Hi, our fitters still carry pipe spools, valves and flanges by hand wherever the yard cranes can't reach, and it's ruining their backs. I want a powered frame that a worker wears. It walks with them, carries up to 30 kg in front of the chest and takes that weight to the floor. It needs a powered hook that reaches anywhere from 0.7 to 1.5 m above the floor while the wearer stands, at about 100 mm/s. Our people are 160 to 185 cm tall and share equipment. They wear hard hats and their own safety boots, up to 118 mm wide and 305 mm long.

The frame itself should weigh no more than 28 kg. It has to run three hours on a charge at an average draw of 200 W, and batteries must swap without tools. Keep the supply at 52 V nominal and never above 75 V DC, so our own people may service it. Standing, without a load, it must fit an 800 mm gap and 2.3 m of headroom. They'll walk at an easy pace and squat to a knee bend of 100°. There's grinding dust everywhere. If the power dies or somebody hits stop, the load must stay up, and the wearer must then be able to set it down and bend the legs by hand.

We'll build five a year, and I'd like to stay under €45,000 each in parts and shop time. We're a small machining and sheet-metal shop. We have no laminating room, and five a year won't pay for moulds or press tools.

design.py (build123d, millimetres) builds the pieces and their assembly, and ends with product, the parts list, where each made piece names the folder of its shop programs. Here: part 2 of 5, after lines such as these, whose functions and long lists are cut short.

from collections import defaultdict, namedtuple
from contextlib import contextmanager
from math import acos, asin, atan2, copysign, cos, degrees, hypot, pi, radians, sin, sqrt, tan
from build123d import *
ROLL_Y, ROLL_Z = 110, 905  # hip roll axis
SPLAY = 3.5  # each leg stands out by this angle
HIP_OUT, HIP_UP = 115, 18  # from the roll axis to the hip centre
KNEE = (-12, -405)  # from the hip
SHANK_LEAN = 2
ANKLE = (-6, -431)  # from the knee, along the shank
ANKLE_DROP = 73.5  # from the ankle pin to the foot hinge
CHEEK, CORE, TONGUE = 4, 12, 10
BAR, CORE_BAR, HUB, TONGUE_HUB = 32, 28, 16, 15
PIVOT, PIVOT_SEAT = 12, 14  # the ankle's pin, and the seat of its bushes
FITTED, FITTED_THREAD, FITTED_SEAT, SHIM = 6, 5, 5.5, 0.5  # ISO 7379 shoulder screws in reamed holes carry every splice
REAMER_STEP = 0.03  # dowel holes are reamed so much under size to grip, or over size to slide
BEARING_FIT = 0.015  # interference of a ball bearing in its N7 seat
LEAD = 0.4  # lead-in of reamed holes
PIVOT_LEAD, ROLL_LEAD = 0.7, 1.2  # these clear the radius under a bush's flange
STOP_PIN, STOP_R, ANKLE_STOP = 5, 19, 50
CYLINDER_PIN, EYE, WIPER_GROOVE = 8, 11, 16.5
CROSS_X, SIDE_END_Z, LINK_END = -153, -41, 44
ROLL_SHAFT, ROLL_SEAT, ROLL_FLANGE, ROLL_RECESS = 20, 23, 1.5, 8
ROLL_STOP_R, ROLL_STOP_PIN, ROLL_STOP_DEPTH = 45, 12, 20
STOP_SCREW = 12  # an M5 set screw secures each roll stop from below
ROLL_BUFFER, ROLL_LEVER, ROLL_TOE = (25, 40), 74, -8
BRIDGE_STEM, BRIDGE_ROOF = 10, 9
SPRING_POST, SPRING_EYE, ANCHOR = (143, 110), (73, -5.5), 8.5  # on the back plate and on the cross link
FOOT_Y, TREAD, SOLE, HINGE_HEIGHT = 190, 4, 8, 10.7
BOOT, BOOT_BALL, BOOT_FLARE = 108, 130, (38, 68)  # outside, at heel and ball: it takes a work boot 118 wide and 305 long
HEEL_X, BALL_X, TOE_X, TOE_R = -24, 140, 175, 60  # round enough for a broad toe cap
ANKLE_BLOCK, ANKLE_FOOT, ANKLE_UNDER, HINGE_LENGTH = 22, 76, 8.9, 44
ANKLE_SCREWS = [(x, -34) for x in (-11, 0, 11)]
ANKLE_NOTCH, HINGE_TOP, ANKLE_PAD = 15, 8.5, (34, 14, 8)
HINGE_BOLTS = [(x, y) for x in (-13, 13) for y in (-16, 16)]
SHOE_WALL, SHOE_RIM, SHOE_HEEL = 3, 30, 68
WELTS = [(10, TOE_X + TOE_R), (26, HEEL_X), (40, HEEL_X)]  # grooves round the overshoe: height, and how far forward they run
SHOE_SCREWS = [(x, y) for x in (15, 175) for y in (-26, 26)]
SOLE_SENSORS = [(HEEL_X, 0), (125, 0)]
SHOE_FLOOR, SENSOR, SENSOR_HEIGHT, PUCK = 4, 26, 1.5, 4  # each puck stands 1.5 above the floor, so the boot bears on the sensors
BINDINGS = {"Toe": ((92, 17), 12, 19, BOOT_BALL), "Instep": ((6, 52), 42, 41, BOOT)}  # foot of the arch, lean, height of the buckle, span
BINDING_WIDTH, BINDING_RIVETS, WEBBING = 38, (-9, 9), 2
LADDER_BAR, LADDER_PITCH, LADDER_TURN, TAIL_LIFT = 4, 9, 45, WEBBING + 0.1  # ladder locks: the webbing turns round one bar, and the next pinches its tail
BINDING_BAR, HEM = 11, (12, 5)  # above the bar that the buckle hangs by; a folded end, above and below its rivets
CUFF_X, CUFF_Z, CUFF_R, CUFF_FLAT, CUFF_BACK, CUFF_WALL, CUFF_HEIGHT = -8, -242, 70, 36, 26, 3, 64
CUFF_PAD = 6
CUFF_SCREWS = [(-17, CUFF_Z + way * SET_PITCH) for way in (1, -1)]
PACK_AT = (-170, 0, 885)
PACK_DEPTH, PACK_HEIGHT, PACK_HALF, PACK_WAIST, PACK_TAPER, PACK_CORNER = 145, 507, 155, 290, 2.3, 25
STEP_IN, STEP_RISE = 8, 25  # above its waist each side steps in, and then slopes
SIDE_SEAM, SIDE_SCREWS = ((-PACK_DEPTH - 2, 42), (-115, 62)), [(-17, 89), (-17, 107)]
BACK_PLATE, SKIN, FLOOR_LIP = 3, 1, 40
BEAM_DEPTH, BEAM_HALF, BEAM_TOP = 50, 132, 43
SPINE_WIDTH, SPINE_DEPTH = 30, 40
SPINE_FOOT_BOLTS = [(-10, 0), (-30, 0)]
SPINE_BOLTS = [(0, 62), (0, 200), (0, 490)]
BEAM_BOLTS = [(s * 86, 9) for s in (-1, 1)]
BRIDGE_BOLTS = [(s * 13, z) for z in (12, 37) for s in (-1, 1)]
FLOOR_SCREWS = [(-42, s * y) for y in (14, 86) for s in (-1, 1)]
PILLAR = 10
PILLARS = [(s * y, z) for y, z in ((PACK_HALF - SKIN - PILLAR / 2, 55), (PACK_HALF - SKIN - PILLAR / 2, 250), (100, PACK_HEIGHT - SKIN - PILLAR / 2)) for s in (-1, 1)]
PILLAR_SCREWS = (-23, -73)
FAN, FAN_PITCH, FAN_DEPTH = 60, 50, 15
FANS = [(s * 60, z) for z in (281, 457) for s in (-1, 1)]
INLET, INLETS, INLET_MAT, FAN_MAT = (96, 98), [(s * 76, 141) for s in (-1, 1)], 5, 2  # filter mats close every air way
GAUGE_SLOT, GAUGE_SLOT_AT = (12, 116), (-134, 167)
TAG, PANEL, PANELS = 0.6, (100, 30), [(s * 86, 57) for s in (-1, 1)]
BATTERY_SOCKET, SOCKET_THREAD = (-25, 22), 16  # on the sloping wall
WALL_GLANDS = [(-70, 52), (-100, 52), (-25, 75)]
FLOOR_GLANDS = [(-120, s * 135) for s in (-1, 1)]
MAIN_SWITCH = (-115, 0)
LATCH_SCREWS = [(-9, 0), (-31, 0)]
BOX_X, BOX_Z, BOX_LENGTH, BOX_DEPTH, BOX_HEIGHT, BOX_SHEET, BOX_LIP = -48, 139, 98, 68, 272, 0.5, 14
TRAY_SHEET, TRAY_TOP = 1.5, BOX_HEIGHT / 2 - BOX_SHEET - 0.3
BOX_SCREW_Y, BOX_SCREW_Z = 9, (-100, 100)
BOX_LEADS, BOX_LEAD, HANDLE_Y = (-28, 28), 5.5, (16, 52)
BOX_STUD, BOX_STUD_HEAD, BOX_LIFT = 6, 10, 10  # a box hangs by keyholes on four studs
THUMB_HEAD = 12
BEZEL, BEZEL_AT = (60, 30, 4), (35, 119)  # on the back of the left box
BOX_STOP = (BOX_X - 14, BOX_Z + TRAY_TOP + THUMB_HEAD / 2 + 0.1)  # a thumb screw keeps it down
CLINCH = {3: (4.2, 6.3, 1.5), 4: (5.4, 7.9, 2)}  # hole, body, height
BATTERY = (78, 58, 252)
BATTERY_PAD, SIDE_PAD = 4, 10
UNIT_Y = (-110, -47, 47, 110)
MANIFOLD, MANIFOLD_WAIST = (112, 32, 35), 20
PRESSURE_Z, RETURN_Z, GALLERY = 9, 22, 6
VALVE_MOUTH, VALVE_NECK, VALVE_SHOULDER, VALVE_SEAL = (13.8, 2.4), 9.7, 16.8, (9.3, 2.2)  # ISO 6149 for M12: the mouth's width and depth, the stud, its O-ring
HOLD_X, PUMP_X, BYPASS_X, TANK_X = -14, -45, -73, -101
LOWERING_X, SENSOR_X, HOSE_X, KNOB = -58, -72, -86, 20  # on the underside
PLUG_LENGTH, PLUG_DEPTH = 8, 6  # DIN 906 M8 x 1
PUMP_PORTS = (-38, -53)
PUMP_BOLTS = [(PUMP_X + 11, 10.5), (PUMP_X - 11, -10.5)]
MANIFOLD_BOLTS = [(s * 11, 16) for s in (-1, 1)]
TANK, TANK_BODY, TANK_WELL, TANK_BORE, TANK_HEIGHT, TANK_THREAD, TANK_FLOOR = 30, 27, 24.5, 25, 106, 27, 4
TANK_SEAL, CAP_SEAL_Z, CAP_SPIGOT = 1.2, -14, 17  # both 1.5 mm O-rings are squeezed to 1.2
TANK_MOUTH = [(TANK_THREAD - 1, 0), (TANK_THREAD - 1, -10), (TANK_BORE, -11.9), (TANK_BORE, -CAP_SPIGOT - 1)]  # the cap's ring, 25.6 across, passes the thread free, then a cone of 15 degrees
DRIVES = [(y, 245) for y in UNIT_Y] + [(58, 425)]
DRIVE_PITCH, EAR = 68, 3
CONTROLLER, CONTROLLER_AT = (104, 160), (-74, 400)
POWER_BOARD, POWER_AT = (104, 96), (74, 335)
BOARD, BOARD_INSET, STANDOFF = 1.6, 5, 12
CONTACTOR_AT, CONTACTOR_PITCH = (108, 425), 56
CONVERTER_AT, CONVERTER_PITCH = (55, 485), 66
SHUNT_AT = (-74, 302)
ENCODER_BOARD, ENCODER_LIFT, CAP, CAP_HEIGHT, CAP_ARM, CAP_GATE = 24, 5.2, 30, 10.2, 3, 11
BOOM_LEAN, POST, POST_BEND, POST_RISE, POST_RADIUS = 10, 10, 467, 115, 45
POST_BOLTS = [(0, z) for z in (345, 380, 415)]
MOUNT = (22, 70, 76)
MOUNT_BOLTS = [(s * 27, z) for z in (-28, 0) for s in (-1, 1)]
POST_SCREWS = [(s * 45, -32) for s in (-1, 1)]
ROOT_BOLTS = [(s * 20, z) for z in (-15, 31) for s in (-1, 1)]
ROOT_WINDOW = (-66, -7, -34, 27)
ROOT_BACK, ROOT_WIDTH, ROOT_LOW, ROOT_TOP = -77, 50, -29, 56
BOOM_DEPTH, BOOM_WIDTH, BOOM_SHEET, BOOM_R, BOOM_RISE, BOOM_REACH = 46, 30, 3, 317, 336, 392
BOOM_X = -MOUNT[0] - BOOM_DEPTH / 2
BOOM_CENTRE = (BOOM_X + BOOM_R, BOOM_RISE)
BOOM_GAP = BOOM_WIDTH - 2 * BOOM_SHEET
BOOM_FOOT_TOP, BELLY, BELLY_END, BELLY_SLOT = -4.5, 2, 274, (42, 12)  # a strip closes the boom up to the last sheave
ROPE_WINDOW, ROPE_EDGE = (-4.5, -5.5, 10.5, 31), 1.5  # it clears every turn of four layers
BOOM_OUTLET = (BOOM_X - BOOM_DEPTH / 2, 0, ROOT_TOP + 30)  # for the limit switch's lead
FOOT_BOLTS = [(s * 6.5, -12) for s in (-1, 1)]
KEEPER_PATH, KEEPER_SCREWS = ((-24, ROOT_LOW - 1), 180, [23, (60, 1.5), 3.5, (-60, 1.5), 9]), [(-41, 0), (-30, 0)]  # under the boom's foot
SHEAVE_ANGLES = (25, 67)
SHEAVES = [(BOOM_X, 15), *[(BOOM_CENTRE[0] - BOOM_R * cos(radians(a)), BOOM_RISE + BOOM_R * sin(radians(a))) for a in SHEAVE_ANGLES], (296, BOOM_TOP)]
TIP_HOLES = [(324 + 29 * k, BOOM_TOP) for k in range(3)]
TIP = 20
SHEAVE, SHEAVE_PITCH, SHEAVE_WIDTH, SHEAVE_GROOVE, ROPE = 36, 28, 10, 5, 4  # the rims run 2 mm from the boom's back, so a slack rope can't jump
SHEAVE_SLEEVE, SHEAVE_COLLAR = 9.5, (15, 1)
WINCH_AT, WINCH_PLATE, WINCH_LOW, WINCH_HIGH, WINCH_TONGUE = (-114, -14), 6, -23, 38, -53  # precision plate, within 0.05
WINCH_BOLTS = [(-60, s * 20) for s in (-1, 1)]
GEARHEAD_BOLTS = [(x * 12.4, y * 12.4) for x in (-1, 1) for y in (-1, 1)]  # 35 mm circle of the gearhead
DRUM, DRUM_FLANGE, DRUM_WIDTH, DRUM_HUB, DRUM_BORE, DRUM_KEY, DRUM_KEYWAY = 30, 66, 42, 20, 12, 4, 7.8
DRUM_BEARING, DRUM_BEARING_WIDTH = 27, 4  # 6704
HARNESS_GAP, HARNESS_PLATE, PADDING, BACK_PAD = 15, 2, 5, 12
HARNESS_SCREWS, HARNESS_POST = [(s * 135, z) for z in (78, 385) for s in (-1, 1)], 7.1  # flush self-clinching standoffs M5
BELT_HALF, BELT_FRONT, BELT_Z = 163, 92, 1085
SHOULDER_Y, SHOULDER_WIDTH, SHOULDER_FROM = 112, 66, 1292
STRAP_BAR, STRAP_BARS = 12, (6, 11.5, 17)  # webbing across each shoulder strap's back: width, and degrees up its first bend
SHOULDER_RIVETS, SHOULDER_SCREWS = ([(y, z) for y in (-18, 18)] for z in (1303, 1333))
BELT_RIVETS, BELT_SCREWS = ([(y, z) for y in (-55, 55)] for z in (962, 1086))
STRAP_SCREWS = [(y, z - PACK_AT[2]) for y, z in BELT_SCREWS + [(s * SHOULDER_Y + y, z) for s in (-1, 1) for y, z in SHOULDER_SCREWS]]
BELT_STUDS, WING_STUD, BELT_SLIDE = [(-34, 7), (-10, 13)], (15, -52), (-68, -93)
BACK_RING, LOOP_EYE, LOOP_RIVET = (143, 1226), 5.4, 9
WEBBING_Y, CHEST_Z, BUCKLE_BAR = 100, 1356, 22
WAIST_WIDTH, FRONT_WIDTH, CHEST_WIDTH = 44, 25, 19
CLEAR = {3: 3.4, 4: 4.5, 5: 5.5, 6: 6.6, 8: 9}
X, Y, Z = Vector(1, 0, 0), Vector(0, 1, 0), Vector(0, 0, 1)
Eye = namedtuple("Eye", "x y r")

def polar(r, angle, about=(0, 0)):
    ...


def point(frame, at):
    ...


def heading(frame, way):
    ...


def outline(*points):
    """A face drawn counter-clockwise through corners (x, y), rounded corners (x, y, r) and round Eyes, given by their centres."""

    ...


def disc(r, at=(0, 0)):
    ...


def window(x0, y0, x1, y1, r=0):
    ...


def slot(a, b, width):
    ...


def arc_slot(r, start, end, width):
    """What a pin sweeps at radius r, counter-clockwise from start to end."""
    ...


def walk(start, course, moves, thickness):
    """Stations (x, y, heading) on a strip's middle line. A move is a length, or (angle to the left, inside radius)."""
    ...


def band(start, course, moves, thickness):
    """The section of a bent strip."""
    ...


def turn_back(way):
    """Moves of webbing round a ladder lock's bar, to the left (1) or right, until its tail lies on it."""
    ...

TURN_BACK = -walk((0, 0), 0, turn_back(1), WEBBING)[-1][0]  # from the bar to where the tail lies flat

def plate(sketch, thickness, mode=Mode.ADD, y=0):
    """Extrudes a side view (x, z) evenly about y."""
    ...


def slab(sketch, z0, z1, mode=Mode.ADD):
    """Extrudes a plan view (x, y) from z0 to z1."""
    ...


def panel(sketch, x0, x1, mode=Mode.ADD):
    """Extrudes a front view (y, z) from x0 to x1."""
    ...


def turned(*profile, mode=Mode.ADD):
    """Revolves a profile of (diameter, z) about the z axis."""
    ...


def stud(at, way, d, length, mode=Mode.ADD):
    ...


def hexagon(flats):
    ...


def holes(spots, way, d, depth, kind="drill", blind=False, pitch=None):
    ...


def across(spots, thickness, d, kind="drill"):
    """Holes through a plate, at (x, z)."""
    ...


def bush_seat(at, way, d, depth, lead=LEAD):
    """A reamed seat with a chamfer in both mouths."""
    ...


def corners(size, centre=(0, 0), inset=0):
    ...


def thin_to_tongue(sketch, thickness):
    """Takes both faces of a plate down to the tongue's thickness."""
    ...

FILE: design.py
# ---------------------------------------------------------------- Feet
def make_ankle_block():
    """Tongue of the ankle above, two ears of the foot hinge below. Its flat underside stops the roll."""
    half, low, notch = ANKLE_FOOT / 2, -ANKLE_DROP - ANKLE_UNDER, HINGE_LENGTH / 2 + 0.1
    with BuildPart() as block:
        side = outline(
            (-half, low), (-notch, low), (-notch, -ANKLE_DROP + ANKLE_NOTCH, 4.2), (notch, -ANKLE_DROP + ANKLE_NOTCH, 4.2), (notch, low), (half, low), (half, -64, 6), (23, -38, 30), (23, -8, 12),
            Eye(0, 0, TONGUE_HUB), (-23, -8, 12), (-23, -38, 30), (-half, -64, 6),
        )
        plate(side, ANKLE_BLOCK)
        thin_to_tongue(window(-50, -28, 50, 30), ANKLE_BLOCK)
        across([(0, 0)], TONGUE, PIVOT, "ream")
        across([polar(STOP_R, 270 + way * ANKLE_STOP) for way in (-1, 1)], TONGUE, STOP_PIN - REAMER_STEP, "ream")
        across([(0, -50)], ANKLE_BLOCK, 5)
        for side in (-1, 1):
            holes([(x, side * ANKLE_BLOCK / 2, z) for x, z in ANKLE_SCREWS], -side * Y, 3, 7.5, "tap", True)
        holes([(-half, 0, -ANKLE_DROP)], X, CYLINDER_PIN, ANKLE_FOOT, "ream")
    return block.part


def make_ankle_pad():
    """Squeezed between the ankle block and the flat top of the foot hinge, it keeps the sole level"""
    length, width, thick = ANKLE_PAD
    with BuildPart() as pad:
        slab(window(-length / 2, -width / 2, length / 2, width / 2, 2), -thick, 0)
    return pad.part


def make_foot_hinge():
    with BuildPart() as hinge:
        slab(window(-HINGE_LENGTH / 2, -22, HINGE_LENGTH / 2, 22, 3), 0, 6)
        slab(window(-HINGE_LENGTH / 2, -9, HINGE_LENGTH / 2, 9), 6, HINGE_HEIGHT + HINGE_TOP)
        holes([(x, y, 6) for x, y in HINGE_BOLTS], -Z, 5, 6, "tap")
        holes([(-HINGE_LENGTH / 2, 0, HINGE_HEIGHT)], X, CYLINDER_PIN + 2, HINGE_LENGTH, "ream")
    return hinge.part


def roll_frame(side):
    return Pos(0, side * ROLL_Y, ROLL_Z) * Rot(side * SPLAY, 0, 0)


def leg_frames(side):
    """Frames of thigh, shank and ankle block; side is 1 on the left and -1 on the right."""
    thigh = roll_frame(side) * Pos(0, side * HIP_OUT, HIP_UP)
    shank = thigh * Pos(KNEE[0], 0, KNEE[1]) * Rot(0, SHANK_LEAN, 0)
    return thigh, shank, shank * Pos(ANKLE[0], 0, ANKLE[1]) * Rot(0, -SHANK_LEAN, 0)


HINGE_AT = (leg_frames(1)[2] * Pos(0, 0, -ANKLE_DROP)).position - Vector(0, FOOT_Y, 0)
SOLE_BOLTS = [(HINGE_AT.X + x, HINGE_AT.Y + y) for x, y in HINGE_BOLTS]


def boot(inset=0):
    heel, ball, (waist, flare) = BOOT / 2 - inset, BOOT_BALL / 2 - inset, BOOT_FLARE
    return outline(
        Eye(HEEL_X, 0, heel), (waist, -heel, 30), (flare, -ball, 30), Eye(BALL_X, 0, ball), Eye(TOE_X, 0, TOE_R - inset), Eye(BALL_X, 0, ball), (flare, ball, 30), (waist, heel, 30),
    )


def sole_wing():
    return window(HINGE_AT.X - ANKLE_FOOT / 2 - 2, 0, HINGE_AT.X + ANKLE_FOOT / 2 + 2, HINGE_AT.Y + 25, 4)


def make_sole_plate():
    """Drawn for the left foot, and turned over for the right. With the heel up, its outer side carries the leg's load from the hinge to the ball of the foot."""
    ways = (
        outline((-62, -28, 12), (-42, -36, 5), (-42, 36, 8), (-62, 28, 12)), window(-34, -45, 5, -20, 8), outline((26, -44, 8), (58, -52, 8), (106, -55, 8), (106, -4, 12), (26, -8, 12)),
        window(-34, 22, 0, 44, 10), window(116, -55, 163, -22, 10), window(146, -14, 222, 14, 12), *(outline(*[(x, side * y, 4) for x, y in ((186, 21), (218, 21), (186, 40))][::side]) for side in (-1, 1)),
    )
    with BuildPart() as sole:
        slab(boot(), -SOLE / 2, SOLE / 2)
        slab(sole_wing(), -SOLE / 2, SOLE / 2)
        for way in ways:
            slab(way, -SOLE / 2, SOLE / 2, Mode.SUBTRACT)  # lightening windows
        holes([(x, y, SOLE / 2) for x, y in SOLE_BOLTS], -Z, CLEAR[5], SOLE)
        holes([(x, y, SOLE / 2) for x, y in SHOE_SCREWS], -Z, 4, SOLE, "tap")
    return sole.part


def make_heel_tread():
    with BuildPart() as tread:
        slab(boot(), -TREAD / 2, TREAD / 2)
        slab(sole_wing(), -TREAD / 2, TREAD / 2)
        slab(window(HINGE_AT.X + ANKLE_FOOT / 2 + 2, -BOOT, 300, 2 * BOOT), -TREAD, TREAD, Mode.SUBTRACT)
        holes([(x, y, TREAD / 2) for x, y in SOLE_BOLTS], -Z, 10.5, TREAD)
    return tread.part


def make_toe_tread():
    with BuildPart() as tread:
        slab(boot(), -TREAD / 2, TREAD / 2)
        slab(window(-100, -BOOT, 45, BOOT), -TREAD, TREAD, Mode.SUBTRACT)
    return tread.part


def make_overshoe():
    """A tray with a heel cup that takes the wearer's own boot."""
    with BuildPart() as shoe:
        slab(boot(), 0, SHOE_HEEL)
        plate(outline((-90, 0), (240, 0), (240, SHOE_RIM + 8), (150, SHOE_RIM, 200), (55, SHOE_RIM, 40), (20, SHOE_HEEL - 2, 20), (-90, SHOE_HEEL - 8)), 2 * BOOT, Mode.INTERSECT)
        slab(boot(SHOE_WALL), SHOE_FLOOR, SHOE_HEEL, Mode.SUBTRACT)
        for z, reach in WELTS:
            slab(window(-BOOT, -BOOT, reach + 1, BOOT) - boot(0.8), z, z + 1.5, Mode.SUBTRACT)
        holes([(x, y, 0) for x, y in SOLE_SENSORS], Z, SENSOR + 2, SHOE_FLOOR)
        for way in (window(HEEL_X - 2, -BOOT, HEEL_X + 2, BOOT), window(HEEL_X, -2, SOLE_SENSORS[1][0], 2)):
            slab(way, 0, 2.4, Mode.SUBTRACT)  # ways for the sensors' leads
        holes([(x, y, SHOE_FLOOR) for x, y in SHOE_SCREWS], -Z, CLEAR[4], SHOE_FLOOR)
        holes([(x, y, SHOE_FLOOR) for x, y in SHOE_SCREWS], -Z, 9, 2.25, "sink")
        across([polar(x, -lean, at) for at, lean, *_ in BINDINGS.values() for x in BINDING_RIVETS], BOOT_BALL, 4.2)
    return shoe.part


def make_sensor_puck():
    with BuildPart() as puck:
        slab(disc(SENSOR / 2 - 1), 0, PUCK)
    return puck.part


def binding(buckle, span):
    """An arch of webbing over the boot, hemmed and riveted on the +y side; its free end is drawn tight through the buckle. The origin lies in the middle of the foot."""
    r = 28
    arch = [sum(HEM), *reversed(turn_back(-1)), HEM[1] + TURN_BACK + buckle + BINDING_BAR + LADDER_PITCH, (90, r), span - 2 * r, (90, r), LADDER_PITCH]
    tail = [*turn_back(-1), LADDER_PITCH - TURN_BACK, (-90, r + TAIL_LIFT), 28]
    with BuildPart() as strap:
        panel(band((span / 2 + WEBBING / 2 + TAIL_LIFT, HEM[0]), 270, arch + tail, WEBBING), -BINDING_WIDTH / 2, BINDING_WIDTH / 2)
        holes([(x, span / 2, 0) for x in BINDING_RIVETS], Y, 4, WEBBING + TAIL_LIFT)
    return strap.part


def buckle_tab(buckle):
    """The short webbing on the boot's outer side. It turns round the buckle's bar and is box-stitched to itself; both rivets pass through both layers, under washers."""
    with BuildPart() as tab:
        panel(band((WEBBING / 2, -10), 90, [buckle + 10, *turn_back(-1), buckle + 10 - TURN_BACK], WEBBING), -BINDING_WIDTH / 2, BINDING_WIDTH / 2)
        holes([(x, 0, 0) for x in BINDING_RIVETS], Y, 4, WEBBING + TAIL_LIFT)
    return tab.part


def make_toe_strap():
    return binding(*BINDINGS["Toe"][2:])


def make_instep_strap():
    return binding(*BINDINGS["Instep"][2:])


def make_toe_tab():
    return buckle_tab(BINDINGS["Toe"][2])


def make_instep_tab():
    return buckle_tab(BINDINGS["Instep"][2])


# ---------------------------------------------------------------- Cuffs
CUFF_SPAN = 2 * CUFF_R + CUFF_BACK
CUFF_RIVET = Pos(-CUFF_FLAT / 2, -CUFF_BACK / 2) * Rot(0, 0, 220) * Pos(CUFF_R + CUFF_WALL, 0, 0) * Rot(0, 90, 0)  # behind and inboard, at the end of the hook tape


def cuff_half(way, r, thickness, height):
    """Half a ring round the thigh, behind it (way = -1) or in front; the origin lies in the ring's middle."""
    y = (2 * r + CUFF_BACK + thickness) / 2
    slab(band((-way * CUFF_FLAT / 2, -way * y), 90 - way * 90, [CUFF_FLAT, (90, r), CUFF_BACK, (90, r), CUFF_FLAT], thickness), -height / 2, height / 2)


def cuff_holes(span):
    holes([(x - CUFF_X, span / 2, z - CUFF_Z) for x, z in CUFF_SCREWS], -Y, CLEAR[5], 8)


def cuff_rivet_hole(d):
    stud(CUFF_RIVET.position, heading(CUFF_RIVET, -Z), d, CUFF_WALL + CUFF_PAD + 1, Mode.SUBTRACT)


def make_cuff_shell():
    with BuildPart() as shell:
        cuff_half(-1, CUFF_R, CUFF_WALL, CUFF_HEIGHT)
        cuff_holes(CUFF_SPAN + 2 * CUFF_WALL)
        cuff_rivet_hole(4.2)
    return shell.part


def make_cuff_strap():
    """Screwed on at the bar; its inner end closes on the shell with hook-and-loop tape, which isn't drawn"""
    with BuildPart() as strap:
        cuff_half(1, CUFF_R + CUFF_WALL, WEBBING, 50)
        cuff_holes(CUFF_SPAN + 2 * CUFF_WALL + 2 * WEBBING)
    return strap.part


def make_cuff_pad():
    with BuildPart() as pad:
        start = polar(CUFF_R - CUFF_PAD / 2, 100, (-CUFF_FLAT / 2, CUFF_BACK / 2))
        slab(band(start, 190, [(80, CUFF_R - CUFF_PAD), CUFF_BACK, (80, CUFF_R - CUFF_PAD)], CUFF_PAD), -CUFF_HEIGHT / 2, CUFF_HEIGHT / 2)
        cuff_rivet_hole(7)
    return pad.part


# ---------------------------------------------------------------- Back frame
ROLL_AXES = [(s * ROLL_Y, ROLL_Z - PACK_AT[2]) for s in (-1, 1)]
ROLL_STOPS = [(s * (ROLL_Y - ROLL_STOP_R), ROLL_Z - PACK_AT[2]) for s in (-1, 1)]


def at_x(x, spots):
    return [(x, y, z) for y, z in spots]


def at_y(y, spots):
    return [(x, y, z) for x, z in spots]


def at_z(z, spots):
    return [(x, y, z) for x, y in spots]


def make_pelvis_beam():
    """Carries both roll shafts, the spine and the pump units"""
    with BuildPart() as beam:
        panel(window(-BEAM_HALF, SKIN, BEAM_HALF, BEAM_TOP, 3), -BEAM_DEPTH, 0)
        for side in (-1, 1):
            panel(window(side * 50 - 30, SKIN + 3, side * 50 + 30, BEAM_TOP - 3, 8), -BEAM_DEPTH, -ROLL_STOP_DEPTH, Mode.SUBTRACT)
            panel(window(side * 37 - 17, SKIN + 4, side * 37 + 17, BEAM_TOP - 4, 8), -ROLL_STOP_DEPTH, -5, Mode.SUBTRACT)
        holes(at_x(-BEAM_DEPTH, ROLL_AXES), X, 32, ROLL_RECESS, "flat", True)
        for at in at_x(0, ROLL_AXES):
            bush_seat(at, -X, ROLL_SEAT, BEAM_DEPTH - ROLL_RECESS, ROLL_LEAD)
        holes(at_x(0, ROLL_STOPS), -X, ROLL_STOP_PIN - REAMER_STEP, ROLL_STOP_DEPTH, "ream")
        holes([(-ROLL_STOP_DEPTH / 2, y, SKIN) for y, _ in ROLL_STOPS], Z, 5, STOP_SCREW + 2.5, "tap")
        holes(at_x(0, BEAM_BOLTS + BRIDGE_BOLTS), -X, 6, 14, "tap", True)
        holes(at_z(SKIN, SPINE_FOOT_BOLTS), Z, CLEAR[8], BEAM_TOP - SKIN)
        holes(at_z(SKIN, SPINE_FOOT_BOLTS), Z, 14, 9, "flat", True)
        holes(at_z(SKIN, FLOOR_SCREWS), Z, 4, 9, "tap", True)
    return beam.part


BRIDGE_Z = ROLL_Z - PACK_AT[2] + ROLL_TOE + ROLL_BUFFER[1]
ROLL_BUFFERS = [(CROSS_X - PACK_AT[0], s * (ROLL_Y - ROLL_LEVER)) for s in (-1, 1)]


def make_roll_bridge():
    """Bolted through the back plate to the beam; both hip roll buffers hang from its roof"""
    stem, (front, wide), top = 20, (v + ROLL_BUFFER[0] / 2 for v in ROLL_BUFFERS[1]), BRIDGE_Z + BRIDGE_ROOF
    with BuildPart() as bridge:
        tee = outline((-stem, 4, 3), (stem, 4, 3), (stem, BRIDGE_Z, 3.2), (wide, BRIDGE_Z), (wide, top), (-wide, top), (-wide, BRIDGE_Z), (-stem, BRIDGE_Z, 3.2))
        panel(tee, BACK_PLATE, BACK_PLATE + BRIDGE_STEM)
        panel(window(-wide, BRIDGE_Z, wide, top), BACK_PLATE, front)
        for side in (-1, 1):
            panel(Pos(side * wide, 0) * window(-20, BRIDGE_Z, 20, top), BACK_PLATE, BACK_PLATE + 3, Mode.SUBTRACT)  # clears the manifolds' screws
        holes(at_x(BACK_PLATE + BRIDGE_STEM, BRIDGE_BOLTS), -X, CLEAR[6], BRIDGE_STEM)
        holes(at_z(top, ROLL_BUFFERS), -Z, 6, BRIDGE_ROOF, "tap")
    return bridge.part


def make_spine():
    """Takes the boom's moment down to the pelvis"""
    top = PACK_HEIGHT - SKIN
    with BuildPart() as spine:
        panel(window(-SPINE_WIDTH / 2, BEAM_TOP, SPINE_WIDTH / 2, top), -SPINE_DEPTH, 0)
        for z0, z1 in ((78, 190), (210, 334), (427, 478)):
            plate(window(-SPINE_DEPTH + 4, z0, -4, z1, 8), SPINE_WIDTH - 3, Mode.SUBTRACT, y=-1.5)
        holes(at_x(0, SPINE_BOLTS[1:]), -X, 6, 12, "tap", True)
        holes(at_x(0, POST_BOLTS), -X, 8, 19, "tap", True)
        holes(at_z(BEAM_TOP, SPINE_FOOT_BOLTS), Z, 8, 19, "tap", True)
        holes(at_z(top, LATCH_SCREWS), -Z, 4, 9, "tap", True)
    return spine.part


UNIT_BOLTS = [(unit + y, BEAM_TOP + z) for unit in UNIT_Y for y, z in MANIFOLD_BOLTS]
UNIT_PLUGS = [(unit, BEAM_TOP + z) for unit in UNIT_Y for z in (PRESSURE_Z, RETURN_Z)]
DRIVE_SCREWS = [(y, z + way * DRIVE_PITCH / 2) for y, z in DRIVES for way in (-1, 1)]
CONTACTOR_SCREWS = [(CONTACTOR_AT[0], CONTACTOR_AT[1] + way * CONTACTOR_PITCH / 2) for way in (-1, 1)]
CONVERTER_SCREWS, SHUNT_SCREWS = ([(y + way * CONVERTER_PITCH / 2, z) for way in (-1, 1)] for y, z in (CONVERTER_AT, SHUNT_AT))
CONTROLLER_POSTS = corners(CONTROLLER, CONTROLLER_AT, BOARD_INSET) + [(CONTROLLER_AT[0] + way * (CONTROLLER[0] / 2 - BOARD_INSET), CONTROLLER_AT[1]) for way in (-1, 1)]
POWER_POSTS = corners(POWER_BOARD, POWER_AT, BOARD_INSET)


def pack_outline(low, inset=0):
    step, top = degrees(atan2(STEP_IN, STEP_RISE)), PACK_HEIGHT - inset
    waist = polar(-inset / cos(radians(step / 2)), step / 2, (PACK_HALF, PACK_WAIST))
    y, z = polar(-inset / cos(radians((step - PACK_TAPER) / 2)), (step + PACK_TAPER) / 2, (PACK_HALF - STEP_IN, PACK_WAIST + STEP_RISE))
    side = [(PACK_HALF - inset, low), (*waist, 2 + SKIN - inset), (y, z, 2 + inset), (y - (top - z) * tan(radians(PACK_TAPER)), top, PACK_CORNER - inset)]
    return outline(*side, *[(-corner[0], *corner[1:]) for corner in reversed(side)])


def wall_frame(side):
    """The outer face of the pack's sloping wall, from the step upward."""
    return Pos(0, side * (PACK_HALF - STEP_IN), PACK_WAIST + STEP_RISE) * Rot(side * PACK_TAPER, 0, 0)


def make_back_plate():
    """Ties the frame together and draws the heat off the drives"""
    with BuildPart() as back:
        panel(pack_outline(0), 0, BACK_PLATE)
        for at in INLETS:
            panel(Pos(*at) * window(-INLET[0] / 2, -INLET[1] / 2, INLET[0] / 2, INLET[1] / 2, 12), 0, BACK_PLATE, Mode.SUBTRACT)
        for spots, d, kind in (
            (ROLL_AXES, 32, "drill"), (ROLL_STOPS, ROLL_STOP_PIN + 1, "drill"), (BEAM_BOLTS + BRIDGE_BOLTS + SPINE_BOLTS[1:], CLEAR[6], "drill"), (POST_BOLTS + UNIT_PLUGS, CLEAR[8], "drill"),
            (UNIT_BOLTS + PILLARS + [(side * SPRING_POST[0], SPRING_POST[1]) for side in (-1, 1)], CLEAR[4], "drill"), (DRIVE_SCREWS + CONTACTOR_SCREWS + CONVERTER_SCREWS + SHUNT_SCREWS, 3, "tap"),
            (CONTROLLER_POSTS + POWER_POSTS, 4.2, "drill"), (HARNESS_SCREWS + STRAP_SCREWS, HARNESS_POST, "drill"),
        ):
            holes(at_x(BACK_PLATE, spots), -X, d, BACK_PLATE, kind)
    return back.part


def make_inlet_mat():
    """Open-cell foam, stuck over an air inlet"""
    wide, high = INLET[0] / 2 + 5, INLET[1] / 2 + 5
    with BuildPart() as mat:
        panel(window(-wide, -high, wide, high, 14), 0, INLET_MAT)
    return mat.part


def make_fan_mat():
    """Open-cell foam between a fan and its grille"""
    with BuildPart() as mat:
        slab(window(-FAN / 2, -FAN / 2, FAN / 2, FAN / 2, 4), 0, FAN_MAT)
        holes(at_z(0, corners((FAN_PITCH, FAN_PITCH))), Z, CLEAR[4], FAN_MAT)
    return mat.part


def make_pillar():
    """Runs from the back plate to the rear cover, and takes the shell's screws"""
    with BuildPart() as pillar:
        panel(window(-PILLAR / 2, -PILLAR / 2, PILLAR / 2, PILLAR / 2), -PACK_DEPTH, 0)
        holes([(0, 0, 0)], -X, 4, 10, "tap", True)
        holes([(-PACK_DEPTH, 0, 0)], X, 4, 10, "tap", True)
        across([(x, 0) for x in PILLAR_SCREWS], PILLAR, 4, "tap")
    return pillar.part


def make_pack_shell():
    with BuildPart() as shell:
        panel(pack_outline(0), -PACK_DEPTH, 0)
        panel(pack_outline(-1, SKIN), -PACK_DEPTH, 0, Mode.SUBTRACT)
        for y, z in PILLARS[:4]:
            holes([(x, copysign(PACK_HALF, y), z) for x in PILLAR_SCREWS], Y * -copysign(1, y), CLEAR[4], SKIN)
        holes(at_z(PACK_HEIGHT, LATCH_SCREWS + [(x, y) for x in PILLAR_SCREWS for y, _ in PILLARS[4:]]), -Z, CLEAR[4], SKIN)
        plate(slot(*SIDE_SEAM, SKIN), 2 * PACK_HALF, Mode.SUBTRACT)
        for side, spots, d in (*((side, [BATTERY_SOCKET], SOCKET_THREAD + 0.3) for side in (-1, 1)), (1, WALL_GLANDS, 12.3), (-1, SIDE_SCREWS, CLINCH[3][0])):
            wall = wall_frame(side)
            holes([point(wall, (x, 0, z)) for x, z in spots], heading(wall, -side * Y), d, SKIN)
        for side in (-1, 1):
            holes([(BOX_STOP[0], side * PACK_HALF, BOX_STOP[1])], -side * Y, CLINCH[4][0], SKIN)
    return shell.part


def make_pack_floor():
    """Its lip closes the pack under the rear cover."""
    half = PACK_HALF - SKIN - 0.3
    with BuildPart() as floor:
        plate(band((0, SKIN / 2), 180, [PACK_DEPTH - 2, (-90, 2), FLOOR_LIP - SKIN - 2], SKIN), 2 * half)
        holes(at_z(0, FLOOR_SCREWS), Z, CLEAR[4], SKIN)
        for x, d in ((HOSE_X, 14), (LOWERING_X, KNOB + 1)):
            holes([(x, y, 0) for y in UNIT_Y], Z, d, SKIN)
        holes(at_z(0, FLOOR_GLANDS), Z, 12.3, SKIN)
        slab(Pos(*MAIN_SWITCH) * window(-9.6, -6.45, 9.6, 6.45), 0, SKIN, Mode.SUBTRACT)  # rocker switch, 19.2 x 12.9
    return floor.part


def make_rear_cover():
    """x = 0 is its inner face. Each grille is three rings of slots."""
    with BuildPart() as cover:
        panel(pack_outline(FLOOR_LIP + 0.5), -SKIN, 0)
        for centre in FANS:
            slots = [Pos(*centre) * arc_slot(r, 45 + 90 * k + gap, 135 + 90 * k - gap, 5) for r, gap in ((11, 20), (18, 12), (25, 9)) for k in range(4)]
            extrude([Plane.YZ * face for face in slots], amount=SKIN, dir=-X, mode=Mode.SUBTRACT)
            holes(at_x(0, corners((FAN_PITCH, FAN_PITCH), centre)), -X, CLEAR[4], SKIN)
        panel(Pos(*GAUGE_SLOT_AT) * window(-GAUGE_SLOT[0] / 2, -GAUGE_SLOT[1] / 2, GAUGE_SLOT[0] / 2, GAUGE_SLOT[1] / 2), -SKIN, 0, Mode.SUBTRACT)
        holes(at_x(0, PILLARS), -X, CLEAR[4], SKIN)
    return cover.part


def make_rating_plate():
    with BuildPart() as tag:
        panel(window(-PANEL[0] / 2, -PANEL[1] / 2, PANEL[0] / 2, PANEL[1] / 2, 2), -TAG, 0)
    return tag.part


BOX_STUDS = [(x - BOX_X, z - BOX_Z) for x in PILLAR_SCREWS for _, z in PILLARS[:4:2]]

def make_battery_tray():
    """y = 0 lies on the pack's side; top and bottom close the box, two lips take the cover's nuts. The whole box lifts off its keyholes."""
    t, r = TRAY_SHEET, 1.5
    wide, deep = BOX_LENGTH - 2 * BOX_SHEET, BOX_DEPTH - BOX_SHEET - 1
    with BuildPart() as tray:
        ends = band((deep, TRAY_TOP - t / 2), 180, [deep - t - r, (90, r), 2 * (TRAY_TOP - t - r), (90, r), deep - t - r], t)
        panel(ends, t + r + 0.4 - wide / 2, wide / 2 - t - r - 0.4)
        slab(band((t / 2 - wide / 2, BOX_LIP), 270, [BOX_LIP - t - r, (90, r), wide - 2 * (t + r), (90, r), BOX_LIP - t - r], t), -120, 120)
        for x, z in BOX_STUDS:
            plate(slot((x, z - BOX_LIFT), (x, z - 0.2), BOX_STUD + 0.4), t, Mode.SUBTRACT, y=t / 2)
            plate(disc(BOX_STUD_HEAD / 2 + 0.5, (x, z - BOX_LIFT)), t, Mode.SUBTRACT, y=t / 2)
        for way in (-1, 1):
            holes([(way * wide / 2, BOX_SCREW_Y, z) for z in BOX_SCREW_Z], -way * X, CLINCH[3][0], t)
        holes([(x, BOX_DEPTH / 2, TRAY_TOP) for x in BOX_LEADS], -Z, 12.3, t)
        holes([(0, y, TRAY_TOP) for y in HANDLE_Y], -Z, CLEAR[3], t)
    return tray.part


def make_battery_cover():
    """Two lips close over the tray's top and bottom, and carry their free edges."""
    t, r, lip = BOX_SHEET, 1, 6
    leg, wide, high = BOX_DEPTH - t - r - 1, BOX_LENGTH / 2 - t - r, BOX_HEIGHT / 2 - t - r
    with BuildPart() as cover:
        slab(band((BOX_LENGTH / 2 - t / 2, 1), 90, [leg, (90, r), 2 * wide, (90, r), leg], t), 0.4 - high, high - 0.4)
        panel(band((BOX_DEPTH - t - r - lip, t / 2 - BOX_HEIGHT / 2), 0, [lip, (90, r), 2 * high, (90, r), lip], t), 0.4 - wide, wide - 0.4)
        for way in (-1, 1):
            holes([(way * BOX_LENGTH / 2, BOX_SCREW_Y, z) for z in BOX_SCREW_Z], -way * X, CLEAR[3], t)
    return cover.part


def make_box_bezel():
    wide, high, rim = BEZEL[0] / 2, BEZEL[1] / 2, BEZEL[2]
    with BuildPart() as bezel:
        panel(window(-wide, -high, wide, high, 2), -TAG, 0)
        panel(window(rim - wide, rim - high, wide - rim, high - rim, 1), -TAG, 0, Mode.SUBTRACT)
    return bezel.part


def make_battery_pad():
    with BuildPart() as pad:
        plate(window(-BATTERY[0] / 2, -76, BATTERY[0] / 2, 93, 4), BATTERY_PAD)
    return pad.part


def make_side_pad():
    """Two in each cover squeeze the battery between them"""
    with BuildPart() as pad:
        panel(window(BOX_LIP + 4, -90, BOX_DEPTH - 14, 90, 4), -SIDE_PAD / 2, SIDE_PAD / 2)
    return pad.part


# ---------------------------------------------------------------- Pump units
def valve_cavity(at, way):
    """M12 x 1 cartridge cavity: an ISO 6149 mouth for its O-ring, thread, side port, a lead-in, and the reamed bore of the nose seal."""
    holes([at], way, 12, 10, "tap", True, 1)
    holes([at], way, 11, 17, "flat", True)
    holes([at], way, 8, 25, "seal", True)
    holes([at], way, *VALVE_MOUTH, "port")
    holes([Vector(at) + way * 17], way, 9.2, 1.1, "cone")


def make_manifold():
    """Milled all over. The lower gallery leads to the cylinder. The upper ones lead from pump to holding valve, and from tank to pump"""
    length, width, height = MANIFOLD
    with BuildPart() as block:
        slab(window(-length, -width / 2, 0, width / 2), 0, height)
        for side in (-1, 1):
            for x0, x1 in ((-length - 20, PUMP_X - 17), (PUMP_X + 17, -11)):
                slab(Pos(0, side * (width + MANIFOLD_WAIST) / 2) * window(x0, -width / 2, x1, width / 2, 7.2), 0, height, Mode.SUBTRACT)
        for x in (HOLD_X, BYPASS_X):
            valve_cavity((x, 0, height), -Z)
        valve_cavity((-length, 0, PRESSURE_Z), X)
        holes([(TANK_X, 0, height)], -Z, 12, 9, "tap", True, 1)
        holes([(TANK_X, 0, height)], -Z, 16, TANK_SEAL, "flat", True)
        holes([(TANK_X, 0, height)], -Z, GALLERY, height - PRESSURE_Z - 3, "drill", True)
        holes([(x, 0, height) for x in PUMP_PORTS], -Z, 4, height - RETURN_Z, "drill", True)
        for at, way, depth in (((0, 0, PRESSURE_Z), -X, 57), ((-length, 0, PRESSURE_Z), X, 57), ((0, 0, RETURN_Z), -X, 2 - PUMP_PORTS[0]), ((-length, 0, RETURN_Z), X, length + PUMP_PORTS[1])):
            holes([at], way, GALLERY, depth, "drill", True)
        holes([(0, 0, PRESSURE_Z), (0, 0, RETURN_Z)], -X, 8, PLUG_DEPTH, "tap", True, 1)
        holes([(-length, 0, RETURN_Z)], X, 8, PLUG_DEPTH, "tap", True, 1)
        holes([(x, 0, 0) for x in (HOSE_X, SENSOR_X, LOWERING_X)], Z, 8, 7, "tap", True, 1)
        holes([(LOWERING_X, 0, 0)], Z, 7, PRESSURE_Z + 5, "flat", True)  # the lowering valve's needle shuts a way from the lower gallery to the tank's
        holes([(LOWERING_X, 0, 0)], Z, 3, RETURN_Z - 1, "drill", True)
        holes(at_z(0, PUMP_BOLTS), Z, CLEAR[4], height)
        holes(at_z(0, PUMP_BOLTS), Z, 7.5, 5, "flat", True)
        holes(at_x(0, MANIFOLD_BOLTS), -X, 4, 8, "tap", True)
    return block.part


def make_reservoir():
    """Holds 42 cm3 under the cap; a cylinder takes 26. z = 0 bears on the manifold"""
    collar = TANK_HEIGHT - CAP_SPIGOT - 1
    with BuildPart() as can:
        turned((0, -8), (10.8, -8), (12, -7.4), (12, -2), (10.6, -2), (10.6, 0), (TANK_BODY, 0), (TANK_BODY, collar - 1.5), (TANK, collar), (TANK, TANK_HEIGHT), (0, TANK_HEIGHT))
        turned((0, collar), *[(d, TANK_HEIGHT + z) for d, z in reversed(TANK_MOUTH)], (0, TANK_HEIGHT), mode=Mode.SUBTRACT)
        holes([(0, 0, TANK_HEIGHT)], -Z, TANK_WELL, TANK_HEIGHT - TANK_FLOOR, "flat", True)
        holes([(0, 0, TANK_HEIGHT)], -Z, TANK_THREAD, 8, "tap", True, 1)
        holes([(0, 0, -8)], Z, GALLERY + 1, 8 + TANK_FLOOR, "ream")
    return can.part


def make_reservoir_cap():
    """Its O-ring runs in the can's bore, below the thread"""
    pilot, groove, relief = TANK_BORE - 0.3, TANK_BORE - 2 * TANK_SEAL, TANK_THREAD - 1.4
    with BuildPart() as cap:
        turned((0, -CAP_SPIGOT), (pilot - 1, -CAP_SPIGOT), (pilot, 0.5 - CAP_SPIGOT), (pilot, CAP_SEAL_Z - 1), (groove, CAP_SEAL_Z - 1), (groove, CAP_SEAL_Z + 1), (pilot, CAP_SEAL_Z + 1),
               (pilot, -8.2), (TANK_THREAD, -7), (TANK_THREAD, -2), (relief, -2), (relief, 0), (TANK, 0), (TANK, 4), (0, 4))
        holes([(0, 0, -CAP_SPIGOT)], Z, 19, CAP_SPIGOT - 3, "flat", True)
        holes([(0, 0, 4)], -Z, 5, 7, "tap")
    return cap.part


# ---------------------------------------------------------------- Boards
def board(size, centre, posts):
    """A bare board as seen from behind the pack: its x is the pack's -y."""
    with BuildPart() as card:
        slab(window(-size[0] / 2, -size[1] / 2, size[0] / 2, size[1] / 2), 0, BOARD)
        holes([(centre[0] - y, z - centre[1], BOARD) for y, z in posts], -Z, 3.2, BOARD)
    return card.part


def make_controller_board():
    return board(CONTROLLER, CONTROLLER_AT, CONTROLLER_POSTS)


def make_power_board():
    return board(POWER_BOARD, POWER_AT, POWER_POSTS)


def make_encoder_board():
    with BuildPart() as card:
        slab(disc(ENCODER_BOARD / 2), 0, BOARD)
    return card.part


# ---------------------------------------------------------------- Boom and winch
def make_post():
    """Origin on its rear face at the bend; the upper leg leans forward."""
    tangent = (POST_RADIUS + POST) * tan(radians(BOOM_LEAN / 2))
    low = POST_BOLTS[0][1] - POST_BEND - 15
    upper = Rot(0, BOOM_LEAN, 0) * Pos(0, 0, POST_RISE)
    with BuildPart() as post:
        plate(band((POST / 2, low), 90, [-low - tangent, (-BOOM_LEAN, POST_RADIUS), POST_RISE + 12 - tangent], POST), 110)
        for side in (-1, 1):
            panel(outline((side * 22, low), (side * 55, low), (side * 55, -35)), 0, POST, Mode.SUBTRACT)
            extrude(upper * Plane.YZ * outline((side * 38, 12), (side * 55, 12), (side * 55, -45)), amount=POST, dir=heading(upper, X), mode=Mode.SUBTRACT)
        holes([(0, y, z - POST_BEND) for y, z in POST_BOLTS], X, CLEAR[8], POST)
        holes([point(upper, (0, y, z)) for y, z in MOUNT_BOLTS], heading(upper, X), CLEAR[6], POST)
        holes([point(upper, (0, y, z)) for y, z in POST_SCREWS], heading(upper, X), 5, POST, "tap")
    return post.part


def make_boom_mount():
    thick, wide, high = MOUNT
    with BuildPart() as mount:
        panel(window(-wide / 2, -high / 2, wide / 2, high / 2, 2), -thick, 0)
        panel(window(-12, -27, 12, 24, 7), 6 - thick, 0, Mode.SUBTRACT)
        holes(at_x(0, MOUNT_BOLTS), -X, 6, thick, "tap")
        holes(at_x(0, ROOT_BOLTS), -X, CLEAR[5], thick)
        holes(at_x(0, ROOT_BOLTS), -X, 9.5, 6, "flat", True)
    return mount.part


def make_root_block():
    """A channel round the boom's foot, with side windows, and slots for the winch plates."""
    front, wall = -MOUNT[0], BOOM_X - BOOM_DEPTH / 2
    with BuildPart() as block:
        slab(window(ROOT_BACK, -ROOT_WIDTH / 2, front, ROOT_WIDTH / 2), ROOT_LOW, ROOT_TOP)
        slab(window(wall, -BOOM_WIDTH / 2 - 0.3, front, BOOM_WIDTH / 2 + 0.3), ROOT_LOW, ROOT_TOP, Mode.SUBTRACT)
        plate(window(*ROOT_WINDOW, 4.2), ROOT_WIDTH, Mode.SUBTRACT)
        for z in (WINCH_LOW, WINCH_HIGH):
            plate(window(ROOT_BACK, z - 0.05, WINCH_TONGUE, z + WINCH_PLATE + 0.05), ROOT_WIDTH, Mode.SUBTRACT)
        panel(window(*ROPE_WINDOW, 3), ROOT_BACK, wall, Mode.SUBTRACT)
        rear = block.faces().filter_by(Axis.X).group_by(Axis.X)[0].sort_by(SortBy.AREA)[-1]
        fillet(rear.inner_wires()[0].edges(), ROPE_EDGE)
        holes(at_x(front, ROOT_BOLTS), -X, 5, 10, "tap", True)
        holes(at_x(ROOT_BACK, FOOT_BOLTS), X, CLEAR[5], wall - ROOT_BACK)
        holes(at_z(ROOT_TOP, WINCH_BOLTS), -Z, CLEAR[4], ROOT_TOP - WINCH_HIGH - WINCH_PLATE)
        holes(at_z(WINCH_HIGH, WINCH_BOLTS), -Z, 4, WINCH_HIGH - ROOT_WINDOW[3], "tap")
        holes(at_z(ROOT_LOW, WINCH_BOLTS), Z, CLEAR[4], WINCH_LOW - ROOT_LOW)
        holes(at_z(WINCH_LOW + WINCH_PLATE, WINCH_BOLTS), Z, 4, ROOT_WINDOW[1] - WINCH_LOW - WINCH_PLATE, "tap")
    return block.part


def make_boom_side():
    with BuildPart() as side:
        plate(band((BOOM_X, ROOT_LOW), 90, [BOOM_RISE - ROOT_LOW, (-90, BOOM_R - BOOM_DEPTH / 2), BOOM_REACH - BOOM_CENTRE[0]], BOOM_DEPTH), BOOM_SHEET)
        across(SHEAVES, BOOM_SHEET, SHEAVE_SLEEVE + 0.1)
        across(TIP_HOLES, BOOM_SHEET, CLEAR[5])
    return side.part


def make_boom_back():
    out = BOOM_DEPTH / 2 - BOOM_SHEET
    with BuildPart() as back:
        plate(band((BOOM_X - out - BOOM_SHEET / 2, BOOM_FOOT_TOP), 90, [BOOM_RISE - BOOM_FOOT_TOP, (-90, BOOM_R + out), BOOM_REACH - BOOM_CENTRE[0]], BOOM_SHEET), BOOM_GAP)
        panel(window(ROPE_WINDOW[0], BOOM_FOOT_TOP - 5, ROPE_WINDOW[2] - 2, ROPE_WINDOW[3] - 4, 3), BOOM_OUTLET[0], BOOM_X, Mode.SUBTRACT)  # lets the rope in
        holes([BOOM_OUTLET], X, 8, BOOM_SHEET)
    return back.part


def make_boom_belly():
    """Makes the boom a closed box, stiff in twist; three of the sheaves go in through its slots"""
    inside, (long, wide) = BOOM_R - BOOM_DEPTH / 2, BELLY_SLOT
    with BuildPart() as belly:
        plate(band((BOOM_CENTRE[0] - inside - BELLY / 2, BOOM_FOOT_TOP), 90, [BOOM_RISE - BOOM_FOOT_TOP, (-90, inside), BELLY_END - BOOM_CENTRE[0]], BELLY), BOOM_GAP)
        panel(window(-wide / 2, BOOM_FOOT_TOP - 5, wide / 2, SHEAVES[0][1] + long / 2, 2), BOOM_X, BOOM_X + BOOM_DEPTH, Mode.SUBTRACT)
        for (x, z), angle in zip(SHEAVES[1:], SHEAVE_ANGLES):
            seat = Pos(x, 0, z) * Rot(0, angle, 0)
            extrude(seat * (Plane.YZ * window(-wide / 2, -long / 2, wide / 2, long / 2, 2)), amount=BOOM_DEPTH, dir=heading(seat, X), mode=Mode.SUBTRACT)
    return belly.part


def make_boom_foot():
    back = BOOM_X - BOOM_DEPTH / 2
    with BuildPart() as foot:
        plate(window(back, ROOT_LOW, back + BOOM_DEPTH, BOOM_FOOT_TOP), BOOM_GAP)
        holes(at_x(back, FOOT_BOLTS), X, 5, 13, "tap", True)
        holes(at_z(ROOT_LOW, KEEPER_SCREWS), Z, 4, 10, "tap", True)
    return foot.part


def make_boom_tip():
    """Origin on the boom's end face."""
    half, x = BOOM_DEPTH / 2, TIP_HOLES[-1][0] - BOOM_REACH
    with BuildPart() as tip:
        panel(window(-BOOM_WIDTH / 2, -half, BOOM_WIDTH / 2, half, 2), 0, TIP)
        panel(window(0.1 - BOOM_GAP / 2, 3 - half, BOOM_GAP / 2 - 0.1, half - BOOM_SHEET - 0.3, 2), -TIP, 0)
        panel(window(-5, 6 - half, 5, half - 7, 4.2), -TIP, TIP - 4, Mode.SUBTRACT)
        across([(x, 0)], BOOM_GAP - 0.2, 5, "tap")
    return tip.part


def make_sheave():
    """Takes a 626 bearing against a lip"""
    half, groove = SHEAVE_WIDTH / 2, SHEAVE_GROOVE / 2
    with BuildPart() as sheave:
        turned((16.5, -half), (SHEAVE, -half), (SHEAVE, half), (19.8, half), (19 - BEARING_FIT, half - LEAD), (19 - BEARING_FIT, -3), (16.5, -3))
        root = (SHEAVE_PITCH - ROPE) / 2 + groove
        revolve(Plane.XZ * slot((root, 0), (root + 10, 0), 2 * groove), Axis.Z, mode=Mode.SUBTRACT)
    return sheave.part


def make_sheave_spacer():
    """Goes in through the boom's side; z = 0 bears on the bearing's inner ring."""
    length, (collar, thick) = BOOM_WIDTH / 2 - 3, SHEAVE_COLLAR
    with BuildPart() as sleeve:
        turned((6.2, 0), (SHEAVE_SLEEVE - 0.6, 0), (SHEAVE_SLEEVE, 0.3), (SHEAVE_SLEEVE, length), (collar, length), (collar, length + thick), (6.2, length + thick))
    return sleeve.part


def winch_plate():
    """A plate with two tongues that pass the boom and lie in the root block's slots."""
    half, gap, back = ROOT_WIDTH / 2, BOOM_WIDTH / 2 + 0.5, BOOM_X - BOOM_DEPTH / 2 - 5
    plan = outline(
        Eye(*WINCH_AT, 25), (ROOT_BACK - 4, -half, 10), (WINCH_TONGUE - 0.2, -half, 1), (WINCH_TONGUE - 0.2, -gap, 1), (back, -gap, 4.2), (back, gap, 4.2),
        (WINCH_TONGUE - 0.2, gap, 1), (WINCH_TONGUE - 0.2, half, 1), (ROOT_BACK - 8, half, 10),
    )
    slab(plan, 0, WINCH_PLATE)
    holes(at_z(WINCH_PLATE, WINCH_BOLTS), -Z, CLEAR[4], WINCH_PLATE)


def make_motor_plate():
    with BuildPart() as base:
        winch_plate()
        holes([(*WINCH_AT, 0)], Z, 28, WINCH_PLATE, "ream")  # pilot of a 42 mm gearhead
        screws = [(WINCH_AT[0] + x, WINCH_AT[1] + y, 0) for x, y in GEARHEAD_BOLTS]
        holes(screws, Z, CLEAR[4], WINCH_PLATE)
    return base.part


def make_bearing_plate():
    with BuildPart() as base:
        winch_plate()
        holes([(*WINCH_AT, WINCH_PLATE)], -Z, DRUM_BEARING - BEARING_FIT, DRUM_BEARING_WIDTH, "ream", True)  # seat of a 6704 bearing
        holes([(*WINCH_AT, WINCH_PLATE)], -Z, DRUM_BEARING - 2.5, WINCH_PLATE)
    return base.part


DRUM_LOW = 7  # from the bearing to the first turn of rope
DRUM_TOP = DRUM_LOW + DRUM_WIDTH + 3


def make_drum():
    """z = 0 rests on the bearing's inner ring."""
    low, high, hub = -DRUM_BEARING_WIDTH, DRUM_LOW + DRUM_WIDTH, DRUM_HUB + 0.01  # k5
    with BuildPart() as drum:
        turned((DRUM_BORE, low), (hub - 0.8, low), (hub, low + 0.4), (hub, 0), (22, 0), (22, DRUM_LOW - 3), (DRUM_FLANGE, DRUM_LOW - 3), (DRUM_FLANGE, DRUM_LOW), (DRUM, DRUM_LOW),
               (DRUM, high), (DRUM_FLANGE, high), (DRUM_FLANGE, DRUM_TOP), (DRUM_BORE, DRUM_TOP))
        slab(window(0, -DRUM_KEY / 2, DRUM_KEYWAY, DRUM_KEY / 2), low, DRUM_TOP, Mode.SUBTRACT)  # keyway, DIN 6885
        holes([(-DRUM / 2, 0, DRUM_LOW + 4)], X, 4.5, DRUM / 2 - 4)  # the rope's end is knotted in the bore, below the shaft
    return drum.part


# ---------------------------------------------------------------- Harness
HARNESS_X = PACK_AT[0] + BACK_PLATE + HARNESS_GAP + HARNESS_PLATE  # front face of the harness plate
SHOULDER_PATH = ((HARNESS_X + PADDING / 2, SHOULDER_FROM), 90, [52, (-22, 200), 18, (-118, 84), 20, (-40, 120), 42])
SHOULDER_END = walk(*SHOULDER_PATH, PADDING)[-1]
CHEST_X = SHOULDER_END[0] + PADDING / 2
LOOP_RIVETS = [(side * (BACK_RING[0] - LOOP_RIVET), BACK_RING[1]) for side in (-1, 1)]
FRONT_SLOPE, FRONT_UP, FRONT_RISE = 7.1, 81, 22
FRONT_DOWN = (BELT_FRONT - 2 * WEBBING - CHEST_X - 2 * (30 + WEBBING / 2) * (1 - cos(radians(FRONT_SLOPE)))) / sin(radians(FRONT_SLOPE)) - FRONT_UP


def make_harness_plate():
    """x = 0 is its front face, z is the pack's."""
    with BuildPart() as sheet:
        panel(outline((-148, 62, 12), (148, 62, 12), (148, 460, 12), (78, 460, 8), (66, 325, 20), (-66, 325, 20), (-78, 460, 8), (-148, 460, 12)), -HARNESS_PLATE, 0)
        ways = [Pos(56 * k, z) * window(-23, -21, 23, 21, 8) for k in range(-2, 3) for z in (112, 164, 238, 290)] + [window(y - 17, 326, y + 17, 402, 8) for y in (-103, 103)]
        extrude([Plane.YZ * way for way in ways], amount=HARNESS_PLATE, dir=-X, mode=Mode.SUBTRACT)  # lightening windows
        holes(at_x(0, HARNESS_SCREWS + STRAP_SCREWS), -X, CLEAR[5], HARNESS_PLATE)
        rivets = BELT_RIVETS + [(side * SHOULDER_Y + y, z) for side in (-1, 1) for y, z in SHOULDER_RIVETS] + LOOP_RIVETS
        holes([(0, y, z - PACK_AT[2]) for y, z in rivets], -X, 4.2, HARNESS_PLATE)
    return sheet.part


def make_back_pad():
    with BuildPart() as pad:
        panel(window(-124, 222, 124, 402, 25), 0, BACK_PAD)
    return pad.part


def make_hip_belt():
    """Padded belt round back and flanks; it rises toward the front. z = 0 is the waist strap's middle."""
    r, front = 70, 25
    flank = HARNESS_X + PADDING + r
    with BuildPart() as belt:
        side = front - flank
        slab(band((front, BELT_HALF - PADDING / 2), 180, [side, (90, r), 2 * (BELT_HALF - PADDING - r), (90, r), side], PADDING), -138, 36)
        plate(outline((HARNESS_X, -138), (flank + 2, -138), (front, -62, 12), (front, 30, 10), (flank + 25, 36), (flank + 2, 16), (HARNESS_X, 16)), 2 * BELT_HALF, Mode.INTERSECT)
        for spots, d in ((BELT_RIVETS, 4.2), (BELT_SCREWS, CLEAR[5])):
            holes([(HARNESS_X, y, z - BELT_Z) for y, z in spots], X, d, PADDING)
        across([*BELT_STUDS, WING_STUD], 2 * BELT_HALF, 4.2)
    return belt.part


def make_waist_strap():
    """From the belt's flank to the buckle, through its ladder, and back to the flank."""
    r, start = 48, -44
    front = BELT_HALF - r - BUCKLE_BAR
    moves = [BELT_FRONT - WEBBING - r - start, (-90, r), front, *turn_back(1), front - TURN_BACK, (90, r + TAIL_LIFT), 44]
    with BuildPart() as strap:
        slab(band((start, BELT_HALF + WEBBING / 2), 0, moves, WEBBING), -WAIST_WIDTH / 2, WAIST_WIDTH / 2)
        holes([(x, BELT_HALF, way * z) for x, z in BELT_STUDS for way in (-1, 1)], Y, 4.2, WEBBING)
    return strap.part


def make_shoulder_strap():
    with BuildPart() as strap:
        plate(band(*SHOULDER_PATH, PADDING), SHOULDER_WIDTH)
        holes(at_x(HARNESS_X, SHOULDER_RIVETS), X, 4.2, PADDING)
        holes(at_x(HARNESS_X, SHOULDER_SCREWS), X, CLEAR[5], PADDING)
    return strap.part


def make_strap_bar():
    with BuildPart() as bar:
        slab(window(-STRAP_BAR / 2, -SHOULDER_WIDTH / 2, STRAP_BAR / 2, SHOULDER_WIDTH / 2), 0, WEBBING)
    return bar.part


def make_front_strap():
    """From the waist up to a shoulder strap's ladder lock, where its tail hangs down; its origin lies at the pendant's screw, where it slopes."""
    tail = [*turn_back(-1), FRONT_RISE - TURN_BACK, (FRONT_SLOPE, 30 - TAIL_LIFT), 40]
    with BuildPart() as strap:
        plate(band((0, 0), 90, [FRONT_UP, (-FRONT_SLOPE, 30), FRONT_RISE, *tail], WEBBING), FRONT_WIDTH)
        plate(band((0, 0), 270, [FRONT_DOWN, (-FRONT_SLOPE, 30), 46], WEBBING), FRONT_WIDTH)
        holes([(-WEBBING / 2, 0, 0)], X, CLEAR[4], WEBBING)
    return strap.part


def make_chest_strap():
    start = SHOULDER_Y + 20
    with BuildPart() as strap:
        slab(band((WEBBING / 2, start), 270, [start - BUCKLE_BAR, *turn_back(1), 55], WEBBING), -CHEST_WIDTH / 2, CHEST_WIDTH / 2)
    return strap.part


def make_belt_tail():
    """Sewn to the waist strap's free end, it pulls the belt tight; it hangs along -z from its origin."""
    with BuildPart() as tail:
        plate(window(-16, -150, 16, 10), WEBBING)
    return tail.part


# ---------------------------------------------------------------- Standard parts
CAP_HEADS = {3: (5.5, 2.5), 4: (7, 3), 5: (8.5, 4), 6: (10, 5), 8: (13, 6)}  # head, key
BUTTON_HEADS = {3: (5.7, 2), 4: (7.6, 2.5), 5: (9.5, 3), 6: (10.5, 4), 8: (14, 5)}
WASHER, RIVET_WASHER, WIDE_WASHER, LINK_WASHER = 1, 0.8, 1.2, 1.6
NUTS = {4: (7, 3.2, 5), 5: (8, 4.7, 6.2), 6: (10, 5.2, 7)}  # flats, metal, overall


def make_cap_screw(d, length):
    head, key = CAP_HEADS[d]
    with BuildPart() as screw:
        turned((0, -length), (d - 1, -length), (d, 0.5 - length), (d, 0), (head, 0), (head, 0.9 * d), (head - 0.2 * d, d), (0, d))
        slab(hexagon(key), 0.45 * d, d, Mode.SUBTRACT)
    return screw.part


def make_button_screw(d, length):
    (head, key), high = BUTTON_HEADS[d], 0.55 * d
    with BuildPart() as screw:
        turned((0, -length), (d - 1, -length), (d, 0.5 - length), (d, 0), (head, 0), (head, 0.15 * high), (0.85 * head, 0.55 * high), (0.48 * head, high), (0, high))
        slab(hexagon(key), 0.4 * high, high, Mode.SUBTRACT)
    return screw.part


def make_sunk_screw(d, length):
    with BuildPart() as screw:
        turned((0, -length), (d - 0.8, -length), (d, 0.4 - length), (d, -0.62 * d), (2.24 * d, 0), (0, 0))
        slab(hexagon(BUTTON_HEADS[d][1]), -0.44 * d, 0, Mode.SUBTRACT)
    return screw.part


def make_set_screw(d, length):
    with BuildPart() as screw:
        turned((0, -length), (d - 1.2, -length), (d, 0.6 - length), (d, 0), (0, 0))
        slab(hexagon(d / 2), -0.9 * d, 0, Mode.SUBTRACT)
    return screw.part


def make_tapping_screw(d, length):
    with BuildPart() as screw:
        turned((0, -length), (0.4, -length), (d, 0.8 * d - length), (d, 0), (1.9 * d, 0), (1.9 * d, 0.48 * d), (1.27 * d, 0.83 * d), (0, 0.83 * d))
    return screw.part


def make_shoulder_screw(length):
    """ISO 7379; length is that of the ground shoulder."""
    shoulder, d, end = FITTED - 0.02, FITTED_THREAD, -length - 9.5
    with BuildPart() as screw:
        turned((0, end), (d - 1, end), (d, end + 0.5), (d, -length), (shoulder, -length), (shoulder, 0), (10, 0), (10, 4), (9, 4.5), (0, 4.5))
        slab(hexagon(3), 2, 4.5, Mode.SUBTRACT)
    return screw.part


def make_box_stud():
    """Its shoulder holds the pack's side to a pillar, and its head a battery box."""
    neck = TRAY_SHEET + 0.2
    with BuildPart() as screw:
        turned((0, -8), (3, -8), (4, -7.5), (4, 0), (BOX_STUD, 0), (BOX_STUD, neck), (BOX_STUD_HEAD, neck), (BOX_STUD_HEAD, neck + 2), (0, neck + 2))
        slab(hexagon(2.5), neck, neck + 2, Mode.SUBTRACT)
    return screw.part


def make_thumb_screw():
    with BuildPart() as screw:
        turned((0, -6), (3, -6), (4, -5.5), (4, 0), (THUMB_HEAD, 0), (THUMB_HEAD, 7.5), (THUMB_HEAD - 1, 8), (0, 8))
    return screw.part
